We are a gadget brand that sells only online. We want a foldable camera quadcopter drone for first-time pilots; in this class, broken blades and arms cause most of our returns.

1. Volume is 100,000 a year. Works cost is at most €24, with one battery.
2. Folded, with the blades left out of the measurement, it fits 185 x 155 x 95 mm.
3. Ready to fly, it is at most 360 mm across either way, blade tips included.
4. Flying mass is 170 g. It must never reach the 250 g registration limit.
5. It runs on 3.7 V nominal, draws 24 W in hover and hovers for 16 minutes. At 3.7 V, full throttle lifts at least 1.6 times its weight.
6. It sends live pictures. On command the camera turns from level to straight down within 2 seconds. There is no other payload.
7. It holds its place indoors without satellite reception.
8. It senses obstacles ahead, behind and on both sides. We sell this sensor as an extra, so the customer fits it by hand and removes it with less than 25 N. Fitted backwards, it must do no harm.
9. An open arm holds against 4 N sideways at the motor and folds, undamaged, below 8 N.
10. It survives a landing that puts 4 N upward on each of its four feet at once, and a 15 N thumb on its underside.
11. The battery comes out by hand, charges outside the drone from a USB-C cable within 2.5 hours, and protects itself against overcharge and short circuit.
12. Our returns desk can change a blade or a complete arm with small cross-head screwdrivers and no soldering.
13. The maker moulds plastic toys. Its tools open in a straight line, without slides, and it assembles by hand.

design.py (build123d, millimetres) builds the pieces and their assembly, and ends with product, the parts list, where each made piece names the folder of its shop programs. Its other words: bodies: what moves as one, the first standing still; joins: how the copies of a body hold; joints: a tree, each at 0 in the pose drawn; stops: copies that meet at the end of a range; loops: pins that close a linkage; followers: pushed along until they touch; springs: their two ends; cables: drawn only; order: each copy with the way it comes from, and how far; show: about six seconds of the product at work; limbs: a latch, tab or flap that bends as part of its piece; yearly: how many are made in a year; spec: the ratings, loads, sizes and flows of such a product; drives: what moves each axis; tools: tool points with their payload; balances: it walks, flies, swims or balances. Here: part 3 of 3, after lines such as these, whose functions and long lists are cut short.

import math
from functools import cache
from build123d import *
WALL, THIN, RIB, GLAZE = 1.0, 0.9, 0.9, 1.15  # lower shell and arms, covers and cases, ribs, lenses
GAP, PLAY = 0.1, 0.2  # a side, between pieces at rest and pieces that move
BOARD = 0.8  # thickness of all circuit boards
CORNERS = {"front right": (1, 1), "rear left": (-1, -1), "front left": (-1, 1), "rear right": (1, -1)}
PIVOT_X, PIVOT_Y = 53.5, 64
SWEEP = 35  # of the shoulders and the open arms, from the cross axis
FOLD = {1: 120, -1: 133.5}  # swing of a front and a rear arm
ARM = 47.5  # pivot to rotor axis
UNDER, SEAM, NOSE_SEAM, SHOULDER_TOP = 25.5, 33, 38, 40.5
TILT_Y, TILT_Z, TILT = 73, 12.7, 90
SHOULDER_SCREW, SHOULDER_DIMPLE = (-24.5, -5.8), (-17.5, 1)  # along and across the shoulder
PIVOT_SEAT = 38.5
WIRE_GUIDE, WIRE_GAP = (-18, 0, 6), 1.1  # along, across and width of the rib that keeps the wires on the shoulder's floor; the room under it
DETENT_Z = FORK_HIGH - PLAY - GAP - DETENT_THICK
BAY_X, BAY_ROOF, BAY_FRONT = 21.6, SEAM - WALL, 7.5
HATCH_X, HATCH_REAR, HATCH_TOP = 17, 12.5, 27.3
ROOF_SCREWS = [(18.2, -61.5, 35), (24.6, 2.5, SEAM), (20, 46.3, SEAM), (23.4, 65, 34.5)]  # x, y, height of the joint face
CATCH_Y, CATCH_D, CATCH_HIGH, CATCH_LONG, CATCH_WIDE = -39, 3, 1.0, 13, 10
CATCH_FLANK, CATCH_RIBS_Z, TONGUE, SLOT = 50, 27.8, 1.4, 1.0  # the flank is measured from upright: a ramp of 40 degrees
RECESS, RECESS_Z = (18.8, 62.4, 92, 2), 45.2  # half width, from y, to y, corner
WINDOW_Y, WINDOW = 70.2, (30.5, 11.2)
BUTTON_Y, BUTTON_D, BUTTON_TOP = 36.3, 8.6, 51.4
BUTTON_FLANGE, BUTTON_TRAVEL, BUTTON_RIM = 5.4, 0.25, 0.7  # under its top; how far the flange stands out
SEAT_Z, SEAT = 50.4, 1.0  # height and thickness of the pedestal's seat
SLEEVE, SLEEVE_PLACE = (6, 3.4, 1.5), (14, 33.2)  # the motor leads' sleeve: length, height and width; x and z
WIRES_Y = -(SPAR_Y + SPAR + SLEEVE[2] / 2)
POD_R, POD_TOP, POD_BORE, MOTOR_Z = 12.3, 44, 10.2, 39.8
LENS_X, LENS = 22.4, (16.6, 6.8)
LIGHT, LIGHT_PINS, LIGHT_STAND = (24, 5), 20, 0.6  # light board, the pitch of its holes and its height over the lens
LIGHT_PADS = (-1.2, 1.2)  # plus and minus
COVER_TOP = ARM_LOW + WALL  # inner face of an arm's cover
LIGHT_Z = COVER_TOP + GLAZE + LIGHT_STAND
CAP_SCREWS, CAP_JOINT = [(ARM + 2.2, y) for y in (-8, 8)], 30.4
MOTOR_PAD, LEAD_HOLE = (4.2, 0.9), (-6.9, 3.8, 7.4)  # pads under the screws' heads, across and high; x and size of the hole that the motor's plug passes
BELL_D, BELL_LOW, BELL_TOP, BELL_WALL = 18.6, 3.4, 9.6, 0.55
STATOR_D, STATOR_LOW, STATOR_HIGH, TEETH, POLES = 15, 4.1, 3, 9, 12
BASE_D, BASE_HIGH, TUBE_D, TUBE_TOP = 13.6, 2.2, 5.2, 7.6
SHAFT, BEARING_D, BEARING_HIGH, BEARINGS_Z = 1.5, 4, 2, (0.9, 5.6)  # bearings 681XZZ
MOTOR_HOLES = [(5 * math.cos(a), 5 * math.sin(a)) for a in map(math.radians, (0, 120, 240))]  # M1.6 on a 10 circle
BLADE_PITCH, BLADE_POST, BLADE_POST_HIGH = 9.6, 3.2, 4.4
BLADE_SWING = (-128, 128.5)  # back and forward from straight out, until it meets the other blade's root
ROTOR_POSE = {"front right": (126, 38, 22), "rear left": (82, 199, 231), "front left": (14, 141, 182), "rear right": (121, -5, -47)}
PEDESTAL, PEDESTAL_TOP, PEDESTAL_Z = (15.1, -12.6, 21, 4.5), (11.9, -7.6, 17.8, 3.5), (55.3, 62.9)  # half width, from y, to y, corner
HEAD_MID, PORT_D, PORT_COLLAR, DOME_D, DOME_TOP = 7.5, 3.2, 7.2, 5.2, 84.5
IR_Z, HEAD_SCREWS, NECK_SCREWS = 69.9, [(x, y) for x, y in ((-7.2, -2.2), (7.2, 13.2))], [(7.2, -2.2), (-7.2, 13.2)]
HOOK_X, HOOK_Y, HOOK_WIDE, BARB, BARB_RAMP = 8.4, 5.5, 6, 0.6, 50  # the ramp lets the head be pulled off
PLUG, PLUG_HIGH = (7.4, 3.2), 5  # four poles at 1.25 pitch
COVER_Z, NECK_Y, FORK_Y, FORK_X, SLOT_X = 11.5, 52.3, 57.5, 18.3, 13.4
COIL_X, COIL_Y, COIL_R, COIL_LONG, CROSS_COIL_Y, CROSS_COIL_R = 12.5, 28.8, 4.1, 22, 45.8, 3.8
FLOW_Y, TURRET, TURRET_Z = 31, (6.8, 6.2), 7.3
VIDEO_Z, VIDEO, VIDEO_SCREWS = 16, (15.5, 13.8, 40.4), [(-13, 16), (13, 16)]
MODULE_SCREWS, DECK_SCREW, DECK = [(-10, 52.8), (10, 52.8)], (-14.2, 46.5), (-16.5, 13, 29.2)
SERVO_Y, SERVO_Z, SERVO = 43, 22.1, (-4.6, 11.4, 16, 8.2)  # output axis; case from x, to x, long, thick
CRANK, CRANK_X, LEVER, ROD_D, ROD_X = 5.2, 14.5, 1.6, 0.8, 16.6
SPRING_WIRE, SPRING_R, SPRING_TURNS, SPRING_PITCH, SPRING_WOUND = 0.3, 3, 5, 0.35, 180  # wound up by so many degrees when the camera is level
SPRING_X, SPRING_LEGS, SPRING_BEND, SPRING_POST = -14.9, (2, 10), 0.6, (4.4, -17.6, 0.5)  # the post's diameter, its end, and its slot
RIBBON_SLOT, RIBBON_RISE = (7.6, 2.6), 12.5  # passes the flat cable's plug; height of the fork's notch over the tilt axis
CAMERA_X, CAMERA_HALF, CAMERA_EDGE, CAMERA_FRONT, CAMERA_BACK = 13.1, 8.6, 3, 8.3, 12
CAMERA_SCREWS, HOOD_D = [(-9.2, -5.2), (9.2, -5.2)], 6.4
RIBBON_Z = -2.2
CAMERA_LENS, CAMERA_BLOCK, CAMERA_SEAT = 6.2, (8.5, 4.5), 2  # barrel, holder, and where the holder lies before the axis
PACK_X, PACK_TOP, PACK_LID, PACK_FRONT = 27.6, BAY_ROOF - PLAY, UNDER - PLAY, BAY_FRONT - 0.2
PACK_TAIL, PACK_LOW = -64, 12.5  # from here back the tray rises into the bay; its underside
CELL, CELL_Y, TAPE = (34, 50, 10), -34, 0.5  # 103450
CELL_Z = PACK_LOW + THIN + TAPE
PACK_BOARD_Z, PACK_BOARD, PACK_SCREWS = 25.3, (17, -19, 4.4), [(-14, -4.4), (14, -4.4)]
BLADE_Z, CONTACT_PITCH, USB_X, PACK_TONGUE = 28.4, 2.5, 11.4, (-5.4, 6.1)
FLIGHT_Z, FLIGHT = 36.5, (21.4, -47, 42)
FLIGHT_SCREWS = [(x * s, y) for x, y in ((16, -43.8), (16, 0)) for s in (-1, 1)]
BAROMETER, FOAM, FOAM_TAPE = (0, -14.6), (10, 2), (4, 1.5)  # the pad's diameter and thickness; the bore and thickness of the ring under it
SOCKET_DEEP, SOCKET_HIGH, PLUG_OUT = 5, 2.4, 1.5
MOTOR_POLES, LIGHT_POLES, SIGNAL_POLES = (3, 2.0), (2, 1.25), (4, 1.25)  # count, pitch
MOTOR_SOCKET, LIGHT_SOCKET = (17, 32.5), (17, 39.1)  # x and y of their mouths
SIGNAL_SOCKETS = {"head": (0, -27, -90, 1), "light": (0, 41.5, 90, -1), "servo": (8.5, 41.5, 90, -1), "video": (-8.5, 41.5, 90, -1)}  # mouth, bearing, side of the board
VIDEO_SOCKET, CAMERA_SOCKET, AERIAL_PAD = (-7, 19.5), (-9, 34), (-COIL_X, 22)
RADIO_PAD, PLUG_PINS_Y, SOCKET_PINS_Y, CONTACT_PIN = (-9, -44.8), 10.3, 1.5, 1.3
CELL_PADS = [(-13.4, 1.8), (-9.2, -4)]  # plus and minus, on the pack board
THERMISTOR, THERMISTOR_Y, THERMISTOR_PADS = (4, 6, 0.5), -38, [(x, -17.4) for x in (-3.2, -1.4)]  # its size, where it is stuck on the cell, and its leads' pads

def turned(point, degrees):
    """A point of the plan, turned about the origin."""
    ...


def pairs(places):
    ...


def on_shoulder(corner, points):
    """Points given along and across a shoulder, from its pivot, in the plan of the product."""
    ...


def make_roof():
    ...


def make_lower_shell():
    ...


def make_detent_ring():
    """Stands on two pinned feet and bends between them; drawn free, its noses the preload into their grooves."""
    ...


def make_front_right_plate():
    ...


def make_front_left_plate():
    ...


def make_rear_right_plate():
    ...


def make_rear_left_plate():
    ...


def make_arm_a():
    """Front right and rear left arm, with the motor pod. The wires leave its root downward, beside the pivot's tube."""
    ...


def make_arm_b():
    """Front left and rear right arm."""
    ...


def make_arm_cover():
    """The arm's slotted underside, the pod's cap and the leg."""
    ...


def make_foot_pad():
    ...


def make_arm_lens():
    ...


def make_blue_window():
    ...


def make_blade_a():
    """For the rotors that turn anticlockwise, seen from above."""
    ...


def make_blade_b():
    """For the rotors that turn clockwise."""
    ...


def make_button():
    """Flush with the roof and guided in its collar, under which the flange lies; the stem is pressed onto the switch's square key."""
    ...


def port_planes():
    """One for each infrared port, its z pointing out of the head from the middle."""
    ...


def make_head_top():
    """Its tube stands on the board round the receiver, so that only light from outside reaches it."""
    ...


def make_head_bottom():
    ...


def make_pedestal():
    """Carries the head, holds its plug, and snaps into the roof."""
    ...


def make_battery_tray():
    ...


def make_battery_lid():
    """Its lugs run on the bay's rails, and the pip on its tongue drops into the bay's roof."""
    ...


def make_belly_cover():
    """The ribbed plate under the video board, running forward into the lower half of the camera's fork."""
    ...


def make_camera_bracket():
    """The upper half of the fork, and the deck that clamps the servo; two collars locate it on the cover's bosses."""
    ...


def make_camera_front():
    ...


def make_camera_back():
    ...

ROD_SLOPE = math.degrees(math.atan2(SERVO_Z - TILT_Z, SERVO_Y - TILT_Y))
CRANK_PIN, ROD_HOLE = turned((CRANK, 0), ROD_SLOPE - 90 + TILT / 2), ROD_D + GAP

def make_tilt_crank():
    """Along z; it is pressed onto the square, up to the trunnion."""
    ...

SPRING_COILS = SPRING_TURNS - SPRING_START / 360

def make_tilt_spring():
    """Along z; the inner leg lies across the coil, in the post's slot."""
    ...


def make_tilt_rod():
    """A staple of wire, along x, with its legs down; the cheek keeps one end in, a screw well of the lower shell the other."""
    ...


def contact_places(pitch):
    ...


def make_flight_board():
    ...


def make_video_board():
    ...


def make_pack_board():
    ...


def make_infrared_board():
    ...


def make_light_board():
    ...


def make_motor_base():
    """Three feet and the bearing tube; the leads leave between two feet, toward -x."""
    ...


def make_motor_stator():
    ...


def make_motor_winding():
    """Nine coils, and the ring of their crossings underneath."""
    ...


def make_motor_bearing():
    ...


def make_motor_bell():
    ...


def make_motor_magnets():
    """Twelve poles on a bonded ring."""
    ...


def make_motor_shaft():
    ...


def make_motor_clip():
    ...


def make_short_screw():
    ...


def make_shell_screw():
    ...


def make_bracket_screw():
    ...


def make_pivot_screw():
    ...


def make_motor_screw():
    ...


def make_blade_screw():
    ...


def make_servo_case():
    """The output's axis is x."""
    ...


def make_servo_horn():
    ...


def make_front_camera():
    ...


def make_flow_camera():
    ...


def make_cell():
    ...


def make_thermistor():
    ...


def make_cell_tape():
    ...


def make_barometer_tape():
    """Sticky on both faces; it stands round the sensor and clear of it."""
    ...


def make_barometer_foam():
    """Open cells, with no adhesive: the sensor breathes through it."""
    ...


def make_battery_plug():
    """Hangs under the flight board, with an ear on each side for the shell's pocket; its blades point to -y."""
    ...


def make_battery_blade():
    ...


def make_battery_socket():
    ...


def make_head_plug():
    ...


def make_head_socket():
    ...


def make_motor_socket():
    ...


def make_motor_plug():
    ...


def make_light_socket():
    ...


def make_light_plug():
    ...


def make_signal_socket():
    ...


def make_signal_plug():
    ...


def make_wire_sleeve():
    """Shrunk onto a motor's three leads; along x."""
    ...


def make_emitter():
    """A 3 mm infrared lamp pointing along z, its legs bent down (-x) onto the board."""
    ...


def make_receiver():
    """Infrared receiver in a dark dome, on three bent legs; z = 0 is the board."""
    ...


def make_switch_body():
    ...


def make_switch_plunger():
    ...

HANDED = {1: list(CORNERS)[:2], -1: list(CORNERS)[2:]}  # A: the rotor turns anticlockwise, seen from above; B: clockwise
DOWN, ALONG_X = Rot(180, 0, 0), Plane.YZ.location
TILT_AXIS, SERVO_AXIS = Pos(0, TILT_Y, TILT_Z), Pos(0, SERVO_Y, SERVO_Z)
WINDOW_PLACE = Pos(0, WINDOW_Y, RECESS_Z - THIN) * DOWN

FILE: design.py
SPRING_PLACE = TILT_AXIS * Plane((SPRING_X, 0, 0), x_dir=(0, 0, -1), z_dir=(-1, 0, 0)).location
LENS_PLACE = Pos(LENS_X, 0, COVER_TOP)
LIGHT_PLACE = Pos(0, 0, GLAZE + LIGHT_STAND + BOARD) * DOWN  # on a lens, its lamps toward it


def hand(name):
    return CORNERS[name][0] * CORNERS[name][1]


def arm_place(name):
    side, end = CORNERS[name]
    x, y = turned((1, 0), SWEEP - FOLD[end])
    return Pos(side * PIVOT_X, end * PIVOT_Y) * Rot(0, 0, math.degrees(math.atan2(end * y, side * x)))


def motor_place(name):
    return arm_place(name) * Pos(ARM, 0, MOTOR_Z)


def rotor_place(name):
    return Pos(motor_place(name).position) * Rot(0, 0, ROTOR_POSE[name][0])


def blade_place(name, k):
    return Pos((rotor_place(name) * Pos((0.5 - k) * BLADE_PITCH, 0, BELL_TOP)).position) * Rot(0, 0, ROTOR_POSE[name][1 + k])


def socket_place(name, mouth):
    side, end = CORNERS[name]
    return Pos(side * mouth[0], end * mouth[1], FLIGHT_Z + BOARD) * Rot(0, 0, 90 - 90 * side)


def signal_places():
    """Four on the flight board, and one on the video board."""
    return [*(Pos(x, y, FLIGHT_Z + BOARD * (side > 0)) * Rot(0, 0, bearing) * Rot(90 - 90 * side, 0, 0) for x, y, bearing, side in SIGNAL_SOCKETS.values()), Pos(*VIDEO_SOCKET, VIDEO_Z + BOARD) * Rot(0, 0, -90)]


def from_below(places, z):
    return [Pos(p[0], p[1], z) * DOWN for p in places]


def from_above(places, z):
    return [Pos(p[0], p[1], z) for p in places]


if __name__ == "__main__":
    arm_a, arm_b, arm_cover, arm_lens, light_board, foot_pad = make_arm_a(), make_arm_b(), make_arm_cover(), make_arm_lens(), make_light_board(), make_foot_pad()
    base, stator, winding, bearing = make_motor_base(), make_motor_stator(), make_motor_winding(), make_motor_bearing()
    bell, magnets, shaft, clip = make_motor_bell(), make_motor_magnets(), make_motor_shaft(), make_motor_clip()
    blade_a, blade_b, emitter, battery_blade, wire_sleeve = make_blade_a(), make_blade_b(), make_emitter(), make_battery_blade(), make_wire_sleeve()
    short_screw, shell_screw, pivot_screw, motor_screw, blade_screw = make_short_screw(), make_shell_screw(), make_pivot_screw(), make_motor_screw(), make_blade_screw()
    bracket_screw, detent_ring, signal_socket, signal_plug = make_bracket_screw(), make_detent_ring(), make_signal_socket(), make_signal_plug()
    motor_socket, motor_plug, light_socket, light_plug = make_motor_socket(), make_motor_plug(), make_light_socket(), make_light_plug()
    assembly = Compound(children=[
        Pos() * make_lower_shell(),  # Lower shell-1
        Pos() * make_roof(),  # Roof-1
        Pos() * make_front_right_plate(),  # Front right plate-1
        Pos() * make_rear_left_plate(),  # Rear left plate-1
        Pos() * make_front_left_plate(),  # Front left plate-1
        Pos() * make_rear_right_plate(),  # Rear right plate-1
        *[arm_place(n) * arm_a for n in HANDED[1]],  # Arm A
        *[arm_place(n) * arm_b for n in HANDED[-1]],  # Arm B
        *[arm_place(n) * Pos(0, 0, DETENT_Z) * detent_ring for n in CORNERS],  # Detent ring
        *[arm_place(n) * arm_cover for n in CORNERS],  # Arm cover
        *[arm_place(n) * LENS_PLACE * arm_lens for n in CORNERS],  # Arm lens
        *[arm_place(n) * LENS_PLACE * LIGHT_PLACE * light_board for n in CORNERS],  # Light board
        *[arm_place(n) * Pos(ARM, 0) * foot_pad for n in CORNERS],  # Foot pad
        *[arm_place(n) * Pos(SLEEVE_PLACE[0], hand(n) * WIRES_Y, SLEEVE_PLACE[1]) * wire_sleeve for n in CORNERS],  # Wire sleeve
        *[motor_place(n) * base for n in CORNERS],  # Motor base
        *[motor_place(n) * stator for n in CORNERS],  # Motor stator
        *[motor_place(n) * winding for n in CORNERS],  # Motor winding
        *[motor_place(n) * Pos(0, 0, z) * bearing for n in CORNERS for z in BEARINGS_Z],  # Motor bearing
        *[rotor_place(n) * bell for n in CORNERS],  # Motor bell
        *[rotor_place(n) * magnets for n in CORNERS],  # Motor magnets
        *[rotor_place(n) * shaft for n in CORNERS],  # Motor shaft
        *[rotor_place(n) * clip for n in CORNERS],  # Motor clip
        *[blade_place(n, k) * blade_a for n in HANDED[1] for k in (0, 1)],  # Blade A
        *[blade_place(n, k) * blade_b for n in HANDED[-1] for k in (0, 1)],  # Blade B

        *[blade_place(n, k) * Pos(0, 0, BLADE_POST_HIGH) * blade_screw for n in CORNERS for k in (0, 1)],  # Blade screw
        *[motor_place(n) * p * motor_screw for n in CORNERS for p in from_below(MOTOR_HOLES, -WALL - MOTOR_PAD[1])],  # Motor screw
        *[arm_place(n) * p * shell_screw for n in CORNERS for p in from_below(CAP_SCREWS, CAP_JOINT - WALL)],  # Cover screw
        *[arm_place(n) * Pos(0, 0, PIVOT_SEAT) * pivot_screw for n in CORNERS],  # Pivot screw
        *[p * shell_screw for c in CORNERS.values() for p in from_below(on_shoulder(c, [SHOULDER_SCREW]), SEAM - WALL)],  # Plate screw
        *[p * shell_screw for x, y, z in ROOF_SCREWS for p in from_below(pairs([(x, y)]), z - WALL)],  # Roof screw
        WINDOW_PLACE * make_blue_window(),  # Blue window-1
        WINDOW_PLACE * LIGHT_PLACE * light_board,  # Light board-5
        Pos(0, BUTTON_Y) * make_button(),  # Button-1
        Pos(0, 0, FLIGHT_Z) * make_flight_board(),  # Flight board-1
        *[p * short_screw for p in from_above(FLIGHT_SCREWS, FLIGHT_Z + BOARD)],  # Board screw
        Pos(0, BUTTON_Y, FLIGHT_Z + BOARD) * make_switch_body(),  # Power switch-1
        Pos(0, BUTTON_Y, FLIGHT_Z + BOARD) * make_switch_plunger(),  # Power switch plunger-1
        *[socket_place(n, MOTOR_SOCKET) * motor_socket for n in CORNERS],  # Motor socket
        *[socket_place(n, MOTOR_SOCKET) * motor_plug for n in CORNERS],  # Motor plug
        *[socket_place(n, LIGHT_SOCKET) * light_socket for n in CORNERS],  # Light socket
        *[socket_place(n, LIGHT_SOCKET) * light_plug for n in CORNERS],  # Light plug
        *[p * signal_socket for p in signal_places()],  # Signal socket
        *[p * signal_plug for p in signal_places()],  # Signal plug
        Pos(*BAROMETER, FLIGHT_Z + BOARD) * make_barometer_tape(),  # Barometer tape-1
        Pos(*BAROMETER, FLIGHT_Z + BOARD + FOAM_TAPE[1]) * make_barometer_foam(),  # Barometer foam-1
        Pos() * make_battery_plug(),  # Battery plug-1
        *[Pos(x, BAY_FRONT + 0.3, BLADE_Z) * battery_blade for x in contact_places(CONTACT_PITCH)],  # Battery plug blade
        Pos() * make_belly_cover(),  # Belly cover-1
        Pos() * make_camera_bracket(),  # Camera bracket-1
        Pos(0, 0, VIDEO_Z) * make_video_board(),  # Video board-1
        *[p * short_screw for p in from_above(VIDEO_SCREWS, VIDEO_Z + BOARD)],  # Board screw
        Pos(0, FLOW_Y, VIDEO_Z - 6) * DOWN * make_flow_camera(),  # Flow camera-1
        Pos(*DECK_SCREW, HATCH_TOP) * bracket_screw,  # Bracket screw-1
        *[p * bracket_screw for p in from_above(MODULE_SCREWS, HATCH_TOP + WALL)],  # Bracket screw
        SERVO_AXIS * make_servo_case(),  # Tilt servo-1
        SERVO_AXIS * make_servo_horn(),  # Tilt servo horn-1
        TILT_AXIS * Pos(ROD_X, *CRANK_PIN) * ALONG_X * Rot(0, 0, ROD_SLOPE) * make_tilt_rod(),  # Tilt rod-1
        TILT_AXIS * Pos(CRANK_X, 0, 0) * ALONG_X * make_tilt_crank(),  # Tilt crank-1
        SPRING_PLACE * make_tilt_spring(),  # Tilt spring-1
        TILT_AXIS * make_camera_front(),  # Camera front-1
        TILT_AXIS * make_camera_back(),  # Camera back-1
        TILT_AXIS * Pos(0, CAMERA_SEAT, 0) * Rot(-90, 0, 0) * make_front_camera(),  # Front camera-1
        *[TILT_AXIS * Pos(x, -WALL, z) * Rot(90, 0, 0) * shell_screw for x, z in CAMERA_SCREWS],  # Camera screw
        Pos() * make_pedestal(),  # Pedestal-1
        Pos() * make_head_bottom(),  # Head bottom-1
        Pos() * make_head_top(),  # Head top-1
        Pos(0, 0, IR_Z) * make_infrared_board(),  # Infrared board-1
        *[plane.location * emitter for plane in port_planes()],  # Infrared emitter
        Pos(0, HEAD_MID, IR_Z + BOARD) * make_receiver(),  # Infrared receiver-1
        *[p * shell_screw for p in from_below(HEAD_SCREWS, IR_Z - WALL) + from_below(NECK_SCREWS, PEDESTAL_Z[1] - THIN)],  # Head screw
        Pos(0, HOOK_Y, SEAT_Z + GAP) * make_head_plug(),  # Head plug-1
        Pos(0, HOOK_Y, SEAT_Z) * make_head_socket(),  # Head socket-1
        Pos() * make_battery_tray(),  # Battery tray-1
        Pos() * make_battery_lid(),  # Battery lid-1
        Pos(0, CELL_Y, PACK_LOW + THIN) * make_cell_tape(),  # Cell tape-1
        Pos(0, CELL_Y, CELL_Z) * make_cell(),  # Cell-1
        Pos(0, THERMISTOR_Y, CELL_Z + CELL[2]) * make_thermistor(),  # Thermistor-1
        Pos(0, 0, PACK_BOARD_Z) * make_pack_board(),  # Pack board-1
        *[p * short_screw for p in from_below(PACK_SCREWS, PACK_BOARD_Z)],  # Board screw
        Pos() * make_battery_socket(),  # Battery socket-1
    ])


def copies(piece, count, k=0):
    """The k-th set of count copies of a piece."""
    return [f"{piece}-{k * count + i + 1}" for i in range(count)]


def each(*pieces, k=0):
    return [f"{piece}-{k + 1}" for piece in pieces]


def arm_of(k):
    return f"Arm {'AB'[k // 2]}-{k % 2 + 1}"


def blades_of(k):
    return copies(f"Blade {'AB'[k // 2]}", 2, k % 2)


def made(name, material="ABS", finish="#232327 plastic", **more):
    return {name: {"folder": name.lower().replace(" ", "_"), "material": material, "finish": finish, **more}}


def bought(name, what, material, finish, grams, **more):
    return {name: {"bought": what, "material": material, "finish": finish, "grams": grams, **more}}


def tapped(places, d, pitch, z0, z1):
    return [{"male": False, "d": d, "pitch": pitch, "from": [x, y, z0], "to": [x, y, z1]} for x, y in places]


def at(place):
    return list(place.position)


MOTOR = "brushless outrunner motor 1503, 4000 KV, 0.22 ohm, 3.7 V 5 A, with two blade posts"
SERVO_NAME = "hobby servo 2 g, 3.7 V, plastic gears 200:1 and potentiometer, 0.02 N m, with horn"
SWITCH, BATTERY_PLUG = "tactile switch 6 x 6 x 7.3 with square key for a cap, surface mount, 1.6 N", "blade battery plug with mounting ears, 4 poles at 2.5 pitch, 10 A a pole"
MOTOR_LINK = "keyed wire-to-board connector pair, 3 poles at 2.0 pitch, 6.5 A a pole"
LIGHT_LINK, SIGNAL_LINK = (f"keyed wire-to-board connector pair, {poles} poles at {pitch} pitch, 1 A a pole" for poles, pitch in (LIGHT_POLES, SIGNAL_POLES))
STATOR_SET, ROTOR_SET = ("Motor base", "Motor stator", "Motor winding"), ("Motor bell", "Motor magnets", "Motor shaft", "Motor clip")

PIECES = {}
for name in ("Lower shell", "Roof", *(f"{n.capitalize()} plate" for n in CORNERS), "Arm A", "Arm B", "Arm cover", "Button", "Belly cover", "Camera bracket", "Camera front", "Camera back", "Pedestal", "Head bottom", "Head top", "Battery tray", "Battery lid"):
    PIECES |= made(name)
for name in ("Flight board", "Video board", "Pack board", "Infrared board", "Light board"):
    PIECES |= made(name, "FR4", "black")
for name in ("Cover screw", "Plate screw", "Roof screw", "Camera screw", "Head screw"):
    PIECES[name] = {"bought": "TAPPING 1.4x5"}
PIECES |= {
    **made("Blade A", "PA6", "#303136 plastic"), **made("Blade B", "PA6", "#303136 plastic"),
    **made("Arm lens", "PC", "#dfe2e8 plastic"), **made("Blue window", "PC", "#2b80cc plastic"),
    **made("Detent ring", "acetal (POM)", "black plastic", flexible=True), **made("Tilt spring", "spring steel", "steel", flexible=True),
    **made("Tilt crank", "acetal (POM)", "white plastic"), **made("Tilt rod", "stainless steel 304", "stainless steel"),
    **made("Foot pad", "rubber", "#3a3a3a rubber"), **made("Cell tape", "foam", "white foam"), **made("Barometer tape", "foam", "white foam"), **made("Barometer foam", "foam", "black foam"),
    "Board screw": {"bought": "TAPPING 1.4x4"}, "Bracket screw": {"bought": "TAPPING 1.4x6"}, "Pivot screw": {"bought": "TAPPING 2x6", "finish": "blackened steel"},
    "Motor screw": {"bought": "ISO7045 M1.6x4"},  # with a dry nylon patch, as a liquid locker would crack the ABS; 0.025 N m puts 14 MPa on the pad
    **bought("Blade screw", "wafer head screw M2x3.5, cross recess, with nylon patch", "steel", "zinc steel", 0.15, threads=[{"male": True, "d": 2, "pitch": 0.4, "from": [0, 0, 0], "to": [0, 0, -3.5]}]),
    **bought("Motor base", MOTOR, "aluminium", "black anodised", 0.5, threads=tapped(MOTOR_HOLES, 1.6, 0.35, 0, BASE_HIGH)),
    **bought("Motor stator", MOTOR, "silicon steel", "dark grey paint", 1.5), **bought("Motor winding", MOTOR, "copper", "copper", 1.4),
    **bought("Motor bearing", MOTOR, "steel", "steel", 0.13),
    **bought("Motor bell", MOTOR, "steel", "chrome", 2.6, threads=tapped(pairs([(BLADE_PITCH / 2, 0)]), 2, 0.4, BELL_TOP + BLADE_POST_HIGH, BELL_TOP)),
    **bought("Motor magnets", MOTOR, "NdFeB", "nickel", 1.1), **bought("Motor shaft", MOTOR, "steel", "steel", 0.13), **bought("Motor clip", MOTOR, "steel", "blackened steel", 0.01),
    **bought("Tilt servo", SERVO_NAME, "plastic", "black plastic", 2.0), **bought("Tilt servo horn", SERVO_NAME, "acetal", "white plastic", 0.1),
    **bought("Front camera", "CMOS camera module 8.5 x 8.5 with M6 lens and flat cable, 2.8 V", "plastic, glass", "black plastic", 0.8),
    **bought("Flow camera", "CMOS camera module 640 x 480, 6.5 x 6.5, surface mount, 2.8 V", "plastic, glass", "black plastic", 0.4),
    **bought("Cell", "lithium polymer pouch cell 103450, 3.7 V, 1800 mAh, 15 C, with tabs", "foil pouch, lithium polymer", "silver foil", 34),
    **bought("Battery plug", BATTERY_PLUG, "nylon", "black plastic", 0.7), **bought("Battery plug blade", BATTERY_PLUG, "brass", "nickel", 0.05),
    **bought("Battery socket", "blade battery socket, 4 poles at 2.5 pitch, 10 A a pole", "nylon, phosphor bronze", "black plastic", 0.6),
    **bought("Head plug", "keyed plug, 4 poles at 1.25 pitch, 1 A", "nylon, brass", "white plastic", 0.15), **bought("Head socket", "keyed socket, 4 poles at 1.25 pitch, 1 A", "nylon, brass", "white plastic", 0.15),
    **bought("Motor socket", MOTOR_LINK, "nylon, brass", "white plastic", 0.13), **bought("Motor plug", MOTOR_LINK, "nylon, brass", "white plastic", 0.08),
    **bought("Light socket", LIGHT_LINK, "nylon, brass", "white plastic", 0.07), **bought("Light plug", LIGHT_LINK, "nylon, brass", "white plastic", 0.04),
    **bought("Thermistor", "film thermistor NTC 100k, B 4100, self-adhesive, with leads", "polyimide", "#b8742a plastic", 0.02),
    **bought("Signal socket", SIGNAL_LINK, "nylon, brass", "white plastic", 0.1), **bought("Signal plug", SIGNAL_LINK, "nylon, brass", "white plastic", 0.06),
    **bought("Wire sleeve", "heat-shrink sleeve 3.2, 6 long", "polyolefin", "black rubber", 0.02),
    **bought("Infrared emitter", "infrared LED 3 mm, 940 nm, 1.3 V, 20 mA, 0.03 W", "epoxy", "#101018 plastic", 0.1),
    **bought("Infrared receiver", "infrared receiver 38 kHz, 2.8 V, 0.002 W, 5 mm dome", "epoxy", "#08080a plastic", 0.3),
    **bought("Power switch", SWITCH, "nylon, steel", "black plastic", 0.22), **bought("Power switch plunger", SWITCH, "nylon", "black plastic", 0.06),
}

UP, UNDERNEATH = [0, 0, 1], [0, 0, -1]
BODIES, JOINTS, STOPS, DRIVES, JOINS, CABLES, ARM_GROUPS = {"frame": []}, [], [], [], [], [], []
OPEN, SPREAD = {}, {}


def put(what, way=None, travel=25):
    return {"put": what} | ({"from": way, "travel": travel} if way else {})


def point(body, place, spot, way):
    """A cable's point and its heading, both given in the frame of place."""
    origin = place.position
    return [body, at(place * Pos(*spot)), list(((place * Pos(*way)).position - origin).normalized())]


def arm_wires(name):
    """Three phases and two light wires. They follow the pivot's tube, drop out of the root one after the other, and run under its rim
    along the shoulder's floor. The drops twist as the arm swings, and no wire's way is longer than with the arm folded."""
    arm, place, h, corner = f"{name} arm", arm_place(name), hand(name), CORNERS[name]
    (along, across, _), floor = WIRE_GUIDE, UNDER + WALL + WIRE_GAP / 2
    in_shoulder = lambda x, y, z, way: ["frame", [*on_shoulder(corner, [(x, y)])[0], z], list((Vector(*on_shoulder(corner, [way])[0]) - Vector(*on_shoulder(corner, [(0, 0)])[0])).normalized())]
    wires = []
    for j, (d, colour, rise, drop, lane) in enumerate(((0.9, "red", 1, 210, 1.6), (0.9, "black", 0, 220, 0.6), (0.9, "white", -1, 230, -0.4), (0.6, "red", -2.1, 238, -1.3), (0.6, "black", -2.8, 245, -2))):
        z = SLEEVE_PLACE[1] + rise
        if j < 3:
            start = [((ARM - 5.6, -1.1 * rise, MOTOR_Z + 2.9), (0, 0, -1)), ((ARM - 5.7, -1.1 * rise, z + 3.6), (0, 0, -1)), ((ARM - 9.6, -0.6 * rise - 1.2, z), (-1, -0.4, 0)), ((27, WIRES_Y, z), (-1, 0, 0))]
            socket, pole = socket_place(name, MOTOR_SOCKET), rise * -MOTOR_POLES[1]
        else:
            start = [((LENS_X + LIGHT_PADS[j - 3], 0, LIGHT_Z + BOARD + d / 2), (0, -1, 0)), ((LENS_X + LIGHT_PADS[j - 3] - 1, WIRES_Y + 1.4, LIGHT_Z + BOARD + d / 2), (-0.6, -1, -0.4)), ((16, WIRES_Y, z), (-1, 0, 0))]
            socket, pole = socket_place(name, LIGHT_SOCKET), (j - 3.5) * LIGHT_POLES[1]
        r, level, bend = -WIRES_Y + 0.7 * (rise + 1) * (j < 3), SLEEVE_PLACE[1] + 0.7 * rise, 3.3 * d
        wrap = drop + math.degrees(bend / r)
        inside = [*start, ((9, WIRES_Y, z), (-1, 0, 0)), (turned((r, 0, level), wrap), turned((0, -1, 0), wrap)), (turned((r, 0, level - bend), drop), (0, 0, -1))]
        through = [point(arm, place, (p[0], h * p[1], p[2]), (w[0], h * w[1], w[2])) for p, w in inside]
        through += [in_shoulder(-9.5, across + lane + 1, floor + 0.1, (-1, -0.2, 0)), in_shoulder(along - 1, across + lane, floor, (-1, 0, 0)), in_shoulder(along - 8, across + lane + 1, SEAM, (-1, 0.2, 1))]
        through.append(point("frame", socket, (PLUG_OUT + 5.5, h * (pole + 5), SOCKET_HIGH / 2 - 0.4 * rise), (-0.3, -h, 0)))
        through.append(point("frame", socket, (PLUG_OUT, h * pole, SOCKET_HIGH / 2), (-1, 0, 0)))
        wires.append({"d": d, "finish": f"{colour} pvc", "through": through})
    return wires


for k, name in enumerate(CORNERS):
    arm, rotor, fold, h, plate = f"{name} arm", f"{name} rotor", f"{name} fold", hand(name), f"{name.capitalize()} plate-1"
    motor, ring = [*each(*STATOR_SET, k=k), *copies("Motor bearing", 2, k)], f"Detent ring-{k + 1}"
    BODIES[arm] = [arm_of(k), *each("Detent ring", "Arm cover", "Arm lens", "Light board", "Foot pad", "Wire sleeve", k=k), *motor, *copies("Motor screw", 3, k), *copies("Cover screw", 2, k)]
    BODIES[rotor] = [*each(*ROTOR_SET, k=k), *copies("Blade screw", 2, k)]
    OPEN[fold] = FOLD[CORNERS[name][1]]
    JOINTS.append({"name": fold, "type": "hinge", "on": "frame", "moves": arm, "at": at(arm_place(name) * Pos(0, 0, SEAM)), "axis": [0, 0, h], "range": [0, OPEN[fold]], "holds_by": [ring, plate]})
    JOINTS.append({"name": rotor, "type": "hinge", "on": arm, "moves": rotor, "at": at(motor_place(name) * Pos(0, 0, STATOR_LOW)), "axis": [0, 0, h], "after": {fold: OPEN[fold]}})
    pivots = [f"{name} blade {j + 1}" for j in (0, 1)]
    SPREAD |= {joint: (h * (ROTOR_POSE[name][0] + 180 * j - ROTOR_POSE[name][1 + j]) + 180) % 360 - 180 for j, joint in enumerate(pivots)}
    for j, (joint, blade) in enumerate(zip(pivots, blades_of(k))):
        BODIES[joint], other, swing = [blade], pivots[1 - j], [SPREAD[joint] + end for end in BLADE_SWING]
        JOINTS.append({"name": joint, "type": "hinge", "on": rotor, "moves": joint, "at": at(blade_place(name, j) * Pos(0, 0, 2)), "axis": [0, 0, h], "range": swing, "after": {fold: OPEN[fold], other: SPREAD[other]}})
        STOPS += [{"joint": joint, "at": end, "between": [blade, blades_of(k)[1 - j]]} for end in swing]
    STOPS += [{"joint": fold, "at": end, "between": [arm_of(k), "Lower shell-1"]} for end in (0, OPEN[fold])]
    # 2.4 mN m an ampere: 3 A rated, 5 A peak; 14,800 rpm unloaded at 3.7 V. Hover takes 5.4 mN m at 6,000 rpm: 2.25 A, and 1.5 V of back EMF.
    # The loop has 0.42 ohm: winding 0.22, bridge 0.055, wires 0.045, and four times the 0.025 of cell, contacts and main switch.
    # Full throttle so lifts 2.1 times the weight with 4.8 A at 4.2 V, 1.8 times with 4.0 A at 3.7 V, and 1.6 times at 3.4 V.
    DRIVES.append({"joint": rotor, "by": each("Motor stator", "Motor magnets", k=k), "rated": 0.007, "peak": 0.012, "speed": 14800 * 6})
    JOINS += [[*each("Foot pad", "Arm cover", k=k), "glue"], [f"Wire sleeve-{k + 1}", arm_of(k), "glue"], [ring, arm_of(k), "press"], *([socket, "Flight board-1", "solder"] for socket in each("Motor socket", "Light socket", k=k))]
    CABLES += arm_wires(name)
    # The motor's plug and sleeve are threaded through the pod's floor, and the sleeve is laid in with the leads
    ARM_GROUPS += [
        {"group": f"{name} cover", "steps": [put(each("Arm cover", k=k)), put(each("Arm lens", k=k), UP, 8), put(each("Light board", k=k), UP, 8), put(each("Foot pad", k=k), UNDERNEATH, 5)]},
        {"group": arm, "steps": [put([arm_of(k)]), put([*motor, *each(*ROTOR_SET, k=k)], UP, 12), put(copies("Motor screw", 3, k), UNDERNEATH, 16), put(each("Wire sleeve", k=k), UNDERNEATH, 10), put([f"@{name} cover"], UNDERNEATH, 10), put(copies("Cover screw", 2, k), UNDERNEATH, 12), put([ring], UP, 6)]},
    ]

BODIES |= {
    "camera": [*each("Camera front", "Camera back", "Front camera", "Tilt crank"), *copies("Camera screw", 2)],
    "horn": ["Tilt servo horn-1"], "rod": ["Tilt rod-1"], "button": ["Button-1", "Power switch plunger-1"],
    "battery": [*each("Battery tray", "Battery lid", "Cell", "Cell tape", "Thermistor", "Pack board", "Battery socket"), *copies("Board screw", 2, 3)],
}
NOSE_DOWN = [-1, 0, 0]
JOINTS += [
    {"name": "tilt servo", "type": "hinge", "on": "frame", "moves": "horn", "at": [SERVO[1], SERVO_Y, SERVO_Z], "axis": NOSE_DOWN, "range": [0, TILT]},
    {"name": "tilt rod", "type": "hinge", "on": "horn", "moves": "rod", "at": at(SERVO_AXIS * Pos(CRANK_X + LEVER / 2, *CRANK_PIN)), "axis": NOSE_DOWN},
    {"name": "camera tilt", "type": "hinge", "on": "frame", "moves": "camera", "at": at(TILT_AXIS), "axis": NOSE_DOWN},
    {"name": "button", "type": "slide", "on": "frame", "moves": "button", "at": [0, BUTTON_Y, BUTTON_TOP], "axis": UNDERNEATH, "range": [0, BUTTON_TRAVEL], "holds_by": ["Power switch plunger-1", "Power switch-1"]},
    {"name": "battery slide", "type": "slide", "on": "frame", "moves": "battery", "at": [0, CELL_Y, BLADE_Z], "axis": [0, -1, 0], "range": [0, 82], "comes_out": True, "holds_by": ["Battery lid-1", "Lower shell-1"]},
]
STOPS += [{"joint": "button", "at": BUTTON_TRAVEL, "between": ["Power switch plunger-1", "Power switch-1"]}, {"joint": "battery slide", "at": 0, "between": ["Battery tray-1", "Lower shell-1"]}]
LIMBS = [{"name": "battery catch", "of": "Battery lid-1", "box": [[-CATCH_WIDE / 2 - SLOT / 2, CATCH_Y - 3, PACK_TOP - TONGUE - GAP], [CATCH_WIDE / 2 + SLOT / 2, CATCH_Y + CATCH_LONG, PACK_TOP + 1]], "at": [0, CATCH_Y + CATCH_LONG, PACK_TOP - TONGUE / 2], "axis": [1, 0, 0], "range": [0, 4]}]
FOLLOWERS = [{"joint": "battery catch", "between": ["battery catch", "Lower shell-1"], "toward": -1}]
DRIVES.append({"joint": "tilt servo", "by": ["Tilt servo-1", "Tilt servo horn-1"], "rated": 0.01, "peak": 0.02, "speed": 60})
JOINS += [
    ["Blue window-1", "Roof-1", "glue"], ["Light board-5", "Blue window-1", "glue"], ["Head socket-1", "Roof-1", "glue"], ["Head plug-1", "Pedestal-1", "glue"],
    ["Pedestal-1", "Roof-1", "snap"],
    ["Barometer tape-1", "Flight board-1", "glue"], ["Barometer foam-1", "Barometer tape-1", "glue"],
    ["Cell tape-1", "Battery tray-1", "glue"], ["Cell-1", "Cell tape-1", "glue"], ["Thermistor-1", "Cell-1", "glue"],
    ["Front camera-1", "Camera front-1", "glue"],  # on the end of the lens tube, set level in a jig
    ["Tilt crank-1", "Camera front-1", "press"], ["Button-1", "Power switch plunger-1", "press"],
    ["Battery lid-1", "Battery tray-1", "weld"],  # by ultrasound, on the tray's ledge; the ridge that melts is left off
    *([part, "Flight board-1", "solder"] for part in (*each("Power switch", "Battery plug"), *copies("Signal socket", 4))),
    *([part, "Infrared board-1", "solder"] for part in ("Infrared receiver-1", *copies("Infrared emitter", 4))),
    ["Flow camera-1", "Video board-1", "solder"], ["Signal socket-5", "Video board-1", "solder"], ["Battery socket-1", "Pack board-1", "solder"],
]


def lead(d, colour, *points):
    return {"d": d, "finish": f"{colour} pvc", "through": [[body, list(spot), list(Vector(way).normalized())] for body, spot, way in points]}


def harness(d, colours, pitches, *points):
    """Cores side by side along x, at a pitch for each point."""
    return [lead(d, colour, *((body, (spot[0] + (k - (len(colours) - 1) / 2) * pitch, *spot[1:]), way) for (body, spot, way), pitch in zip(points, pitches))) for k, colour in enumerate(colours)]


def plugged(k, way, aside=0):
    """A lead's end at the k-th signal plug, heading out of it (+1) or into it (-1)."""
    return point("frame", signal_places()[k], (PLUG_OUT, aside, SOCKET_HIGH / 2), (way, 0, 0))


FOUR_CORES, POLE = ("red", "yellow", "white", "black"), SIGNAL_POLES[1]
AHEAD, BACK = (0, 1, 0), (0, -1, 0)
# Rails: CELL, 3.7 V through the pack board's 30 A fuse and protection and two blades a pole, reaches only the main switch and its latch.
#   VBAT, behind that switch, 20 A peak, feeds the four bridges and the flight board's regulator: +2V8, 0.15 A, for processors, radio, sensors and the head.
#   Resetting fuses lead from VBAT to the thin wires: LAMPS, 0.2 A, for the five lights; AUX, 0.75 A, for servo and video board.
#   The video board makes its own 3.3 V (0.4 A, behind a step-up converter that works from 2 V up), 2.8 V and 1.5 V. USB 5 V charges the pack at 1 A once it is slid out.
# Motors: each has a sensorless controller and three half bridges of 12 A on the flight board, by three 0.9 wires to its own plug. Running, it takes 5 A at most;
#   it starts at 40 % duty, and a blocked rotor (12 A) is cut off as soon as its back EMF fails.
# Lights: one low-side transistor; two 0.6 wires and a plug an arm, and the nose light's lead.
# Tilt servo: a pulse output of the processor, by its own lead. Head: supply and a serial line, through the pedestal's plug.
# Cameras: the front one by a flat cable, the flow camera soldered, both to the video board, which has supply and a serial line.
# Stop: the handset's stop command, a stall or a lost signal turns the bridges off. The power button turns the main switch on and off
#   through the latch, with no processor between: off, the drives and all else are dead, and the cell gives a few microamperes.
CABLES += [
    # The leads of head and nose light have loops, so that the roof can lie beside the shell while they are plugged in.
    *harness(0.6, FOUR_CORES, [POLE] * 7, plugged(0, 1), ("frame", (0, -40, 40), (0, -1, 0.4)), ("frame", (0, -43, 44), UP), ("frame", (0, -38, 47), AHEAD), ("frame", (0, -12, 44.5), (0, 1, -0.3)), ("frame", (0, HOOK_Y - 3.5, 42), AHEAD), ("frame", (0, HOOK_Y, SEAT_Z - PLUG_HIGH), UP)),
    *harness(0.6, FOUR_CORES, (POLE, POLE), ("frame", (0, HOOK_Y, SEAT_Z + GAP + PLUG_HIGH), UP), ("frame", (0, HOOK_Y, IR_Z), UP)),
    *harness(0.6, ("red", "black"), (3 * POLE, *[2 * LIGHT_PADS[1]] * 7), plugged(1, 1), ("frame", (0, 76, 32.4), AHEAD), ("frame", (0, 78.2, 34.6), UP), ("frame", (0, 76, 36.8), BACK), ("frame", (0, 54, 38), BACK), ("frame", (0, 52, 40), UP), ("frame", (0, 54, 42), AHEAD),
             ("frame", (0, WINDOW_Y, RECESS_Z - THIN - GLAZE - LIGHT_STAND - BOARD - 0.3), (0, 1, 0.3))),
    # Those of servo and video board come up before the flight board's front edge, and are plugged in once it is screwed down.
    *harness(0.6, ("red", "orange", "brown"), (0.7, 0.7, 0.7, 0.7, 0.9, POLE), ("frame", (0, SERVO_Y + 4 - SERVO[2], SERVO_Z), BACK), ("frame", (1, 24, 26), UP), ("frame", (3, 28, 30), AHEAD), ("frame", (7.9, 48, 30.6), AHEAD), ("frame", (7.9, 50.4, 33), UP), plugged(2, -1, -POLE / 2)),
    *harness(0.6, FOUR_CORES, (POLE, POLE, 0.8, 0.8, 0.8, 0.9, POLE), plugged(4, 1), ("frame", (-7, 15.4, 20.6), UP), ("frame", (-7, 18, 23.4), (0, 1, 0.3)), ("frame", (-8.5, 34, 30), (0, 1, 0.1)), ("frame", (-8.5, 48, 30.6), AHEAD), ("frame", (-8.5, 50.4, 33), UP), plugged(3, -1)),
    lead(0.2, "black", ("camera", (0, TILT_Y + CAMERA_SEAT - CAMERA_BLOCK[1], TILT_Z - 3.8), BACK), ("camera", (0, TILT_Y - CAMERA_BACK - 0.8, TILT_Z + RIBBON_Z), BACK), ("frame", (0, FORK_Y - 0.5, TILT_Z + RIBBON_RISE - 0.5), (0, -1, 0.3)),
         ("frame", (-1, 51, 21.5), (-0.3, -0.3, -1)), ("frame", (-4.5, 48.6, 15), (-1, -0.4, 0)), ("frame", (CAMERA_SOCKET[0], 44, 17), (0, -1, 0.4)), ("frame", (CAMERA_SOCKET[0], CAMERA_SOCKET[1] + 4, VIDEO_Z + BOARD + 1.5), BACK)),
    # The two aerials, whose far ends are free. A drop of glue holds the white one in the cover's hole
    lead(0.9, "white", ("frame", (*AERIAL_PAD, VIDEO_Z), UNDERNEATH), ("frame", (-COIL_X, 19.4, 9.1), (0, -1, -1.3)), ("frame", (-9, 8, 6.8), (0.25, -1, 0)), ("frame", (-10, -5.5, 7), (-0.5, -1, 0))),
    lead(0.8, "grey", ("frame", (*RADIO_PAD, FLIGHT_Z + BOARD + 0.4), BACK), ("frame", (RADIO_PAD[0], -56, 38.5), BACK), ("frame", (8, -63, 39.5), (1, 0, 0))),
    *(lead(1.6, colour, ("battery", (x, CELL_Y + CELL[1] / 2, CELL_Z + CELL[2] / 2), (-0.4, 1, 0)), ("battery", (*pad, PACK_BOARD_Z), UP)) for x, pad, colour in zip((-8, 4), CELL_PADS, ("red", "black"))),
    *(lead(0.4, "black", ("battery", (pad[0] / 2, THERMISTOR_Y + THERMISTOR[1] / 2, CELL_Z + CELL[2] + 0.25), AHEAD), ("battery", (pad[0], pad[1] - 2, CELL_Z + CELL[2] + 0.25), AHEAD), ("battery", (*pad, PACK_BOARD_Z), (0, 0.3, 1))) for pad in THERMISTOR_PADS),
]

BLADES = [blade for k in range(4) for blade in blades_of(k)]
ORDER = [
    *ARM_GROUPS,
    {"group": "camera", "steps": [put(["Camera front-1"]), put(["Front camera-1"], [0, -1, 0], 14), put(["Camera back-1"], [0, -1, 0], 12), put(copies("Camera screw", 2), [0, -1, 0], 18), put(["Tilt crank-1"], [1, 0, 0], 8), put(["Tilt spring-1"], [-1, 0, 0], 6)]},
    {"group": "video board", "steps": [put(["Video board-1"]), put(["Flow camera-1"], UNDERNEATH, 5), put(["Signal socket-5", "Signal plug-5"], UP, 5)]},
    {"group": "camera unit", "steps": [put(["Belly cover-1"]), put(["@video board"], UP), put(copies("Board screw", 2, 2), UP, 15), put(["@camera"], UP), put(["Tilt servo-1", "Tilt servo horn-1"], UP, 15),
                                       put(["Tilt rod-1"], [1, 0, 0], 8), put(["Camera bracket-1"], UP, 20), put(["Bracket screw-1"], UP, 10)]},
    {"group": "flight board", "steps": [put(["Flight board-1"]), put(["Power switch-1", "Power switch plunger-1"], UP, 5), put(["Battery plug-1", *copies("Battery plug blade", 4)], UNDERNEATH, 5),
                                        put([*copies("Motor socket", 4), "Signal socket-1"], UP, 5), put(copies("Light socket", 4), UP, 5), put(copies("Signal socket", 4)[1:], UNDERNEATH, 5),
                                        put(["Barometer tape-1"], UP, 5), put(["Barometer foam-1"], UP, 5), put(["Button-1"], UP, 6)]},
    {"group": "roof", "steps": [put(["Roof-1"]), put(["Blue window-1"], UNDERNEATH, 18), put(["Light board-5"], UNDERNEATH, 15), put(["Head socket-1"], UP, 12)]},
    {"group": "infrared board", "steps": [put(["Infrared board-1"]), put([*copies("Infrared emitter", 4), "Infrared receiver-1"], UP, 8)]},
    {"group": "head", "steps": [put(["Head bottom-1"]), put(["@infrared board"], UP, 10), put(["Head top-1"], UP, 16), put(copies("Head screw", 2), UNDERNEATH, 15), put(["Pedestal-1"], UNDERNEATH, 6),
                                put(copies("Head screw", 2, 1), UNDERNEATH, 22), put(["Head plug-1"], UNDERNEATH, 12)]},
    {"group": "pack lid", "steps": [put(["Pack board-1"]), put(["Battery socket-1"], UP, 5), put(["Battery lid-1"], UP, 10), put(copies("Board screw", 2, 3), UNDERNEATH, 8)]},
    {"group": "battery", "steps": [put(["Battery tray-1"]), put(["Cell tape-1"], UP), put(["Cell-1"], UP), put(["Thermistor-1"], UP, 5), put(["@pack lid"], UP, 12)]},
    put(["Lower shell-1"]),
    *(put([f"@{name} arm"], UP, 40) for name in CORNERS),
    put([f"{name.capitalize()} plate-1" for name in CORNERS], UP, 12), put(copies("Pivot screw", 4), UP, 12), put(copies("Plate screw", 4), UNDERNEATH, 15),
    {"put": ["@camera unit"], "path": [[0, 1.8, 0], [0, 0, -28]]}, put(copies("Bracket screw", 3)[1:], UP, 20),
    {"put": ["@flight board"], "path": [[0, 0, 2.2], [0, 5.2, 0], [0, 0, 14]]}, put(copies("Board screw", 4), UP, 10),
    *(put(each("Motor plug", "Light plug", k=k), [side, 0, 0], 4.5) for k, (side, end) in enumerate(CORNERS.values())), put(copies("Signal plug", 2, 1), [0, 1, 0], 5),
    put(["Signal plug-1"], [0, -1, 0], 5), put(["Signal plug-2"], [0, 1, 0], 5),  # with the finished roof held over the shell, on its leads
    put(["@roof"], UP, 25), put(copies("Roof screw", 8), UNDERNEATH, 30),
    *(put([blade], UP, 14) for blade in BLADES), put(copies("Blade screw", 8), UP, 8),
    put(["@head"], UP, 10), put(["@battery"], [0, -1, 0], 85),
]

ROTORS = [f"{name} rotor" for name in CORNERS]
product = {
    "name": "Folding camera quadcopter",
    "yearly": 100000,
    "pieces": PIECES,
    "bodies": BODIES,
    "joins": JOINS,
    "joints": JOINTS,
    "stops": STOPS,
    "loops": [{"between": ["rod", "camera"], "at": at(TILT_AXIS * Pos(CRANK_X + LEVER / 2, *CRANK_PIN)), "axis": NOSE_DOWN}],
    "springs": [{"copy": "Tilt spring-1", "from": ["frame", at(SPRING_PLACE * Pos(SPRING_R, SPRING_LEGS[1], SPRING_COILS * SPRING_PITCH))], "to": ["camera", at(SPRING_PLACE * Pos(-SPRING_LEGS[0], 0))]}],
    "limbs": LIMBS,
    "followers": FOLLOWERS,
    "drives": DRIVES,
    "tools": [{"on": "Front camera-1", "at": [0, TILT_Y + CAMERA_FRONT, TILT_Z], "payload_kg": 0}],  # it carries nothing but its own camera
    "balances": True,
    "cables": CABLES,
    "order": ORDER,
    "show": [
        {"move": OPEN, "seconds": 1.5},
        {"move": SPREAD, "seconds": 0.7},
        {"light": True, "seconds": 0.3},
        {"move": {**dict.fromkeys(ROTORS, 1440), "tilt servo": TILT}, "seconds": 2, "steady": True},
        {"move": {**dict.fromkeys(ROTORS, 2880), "tilt servo": 0}, "seconds": 2, "steady": True},
    ],
    "spec": {"grams": 170, "volts": 3.7, "watts": 24, "run_hours": 0.27},
}
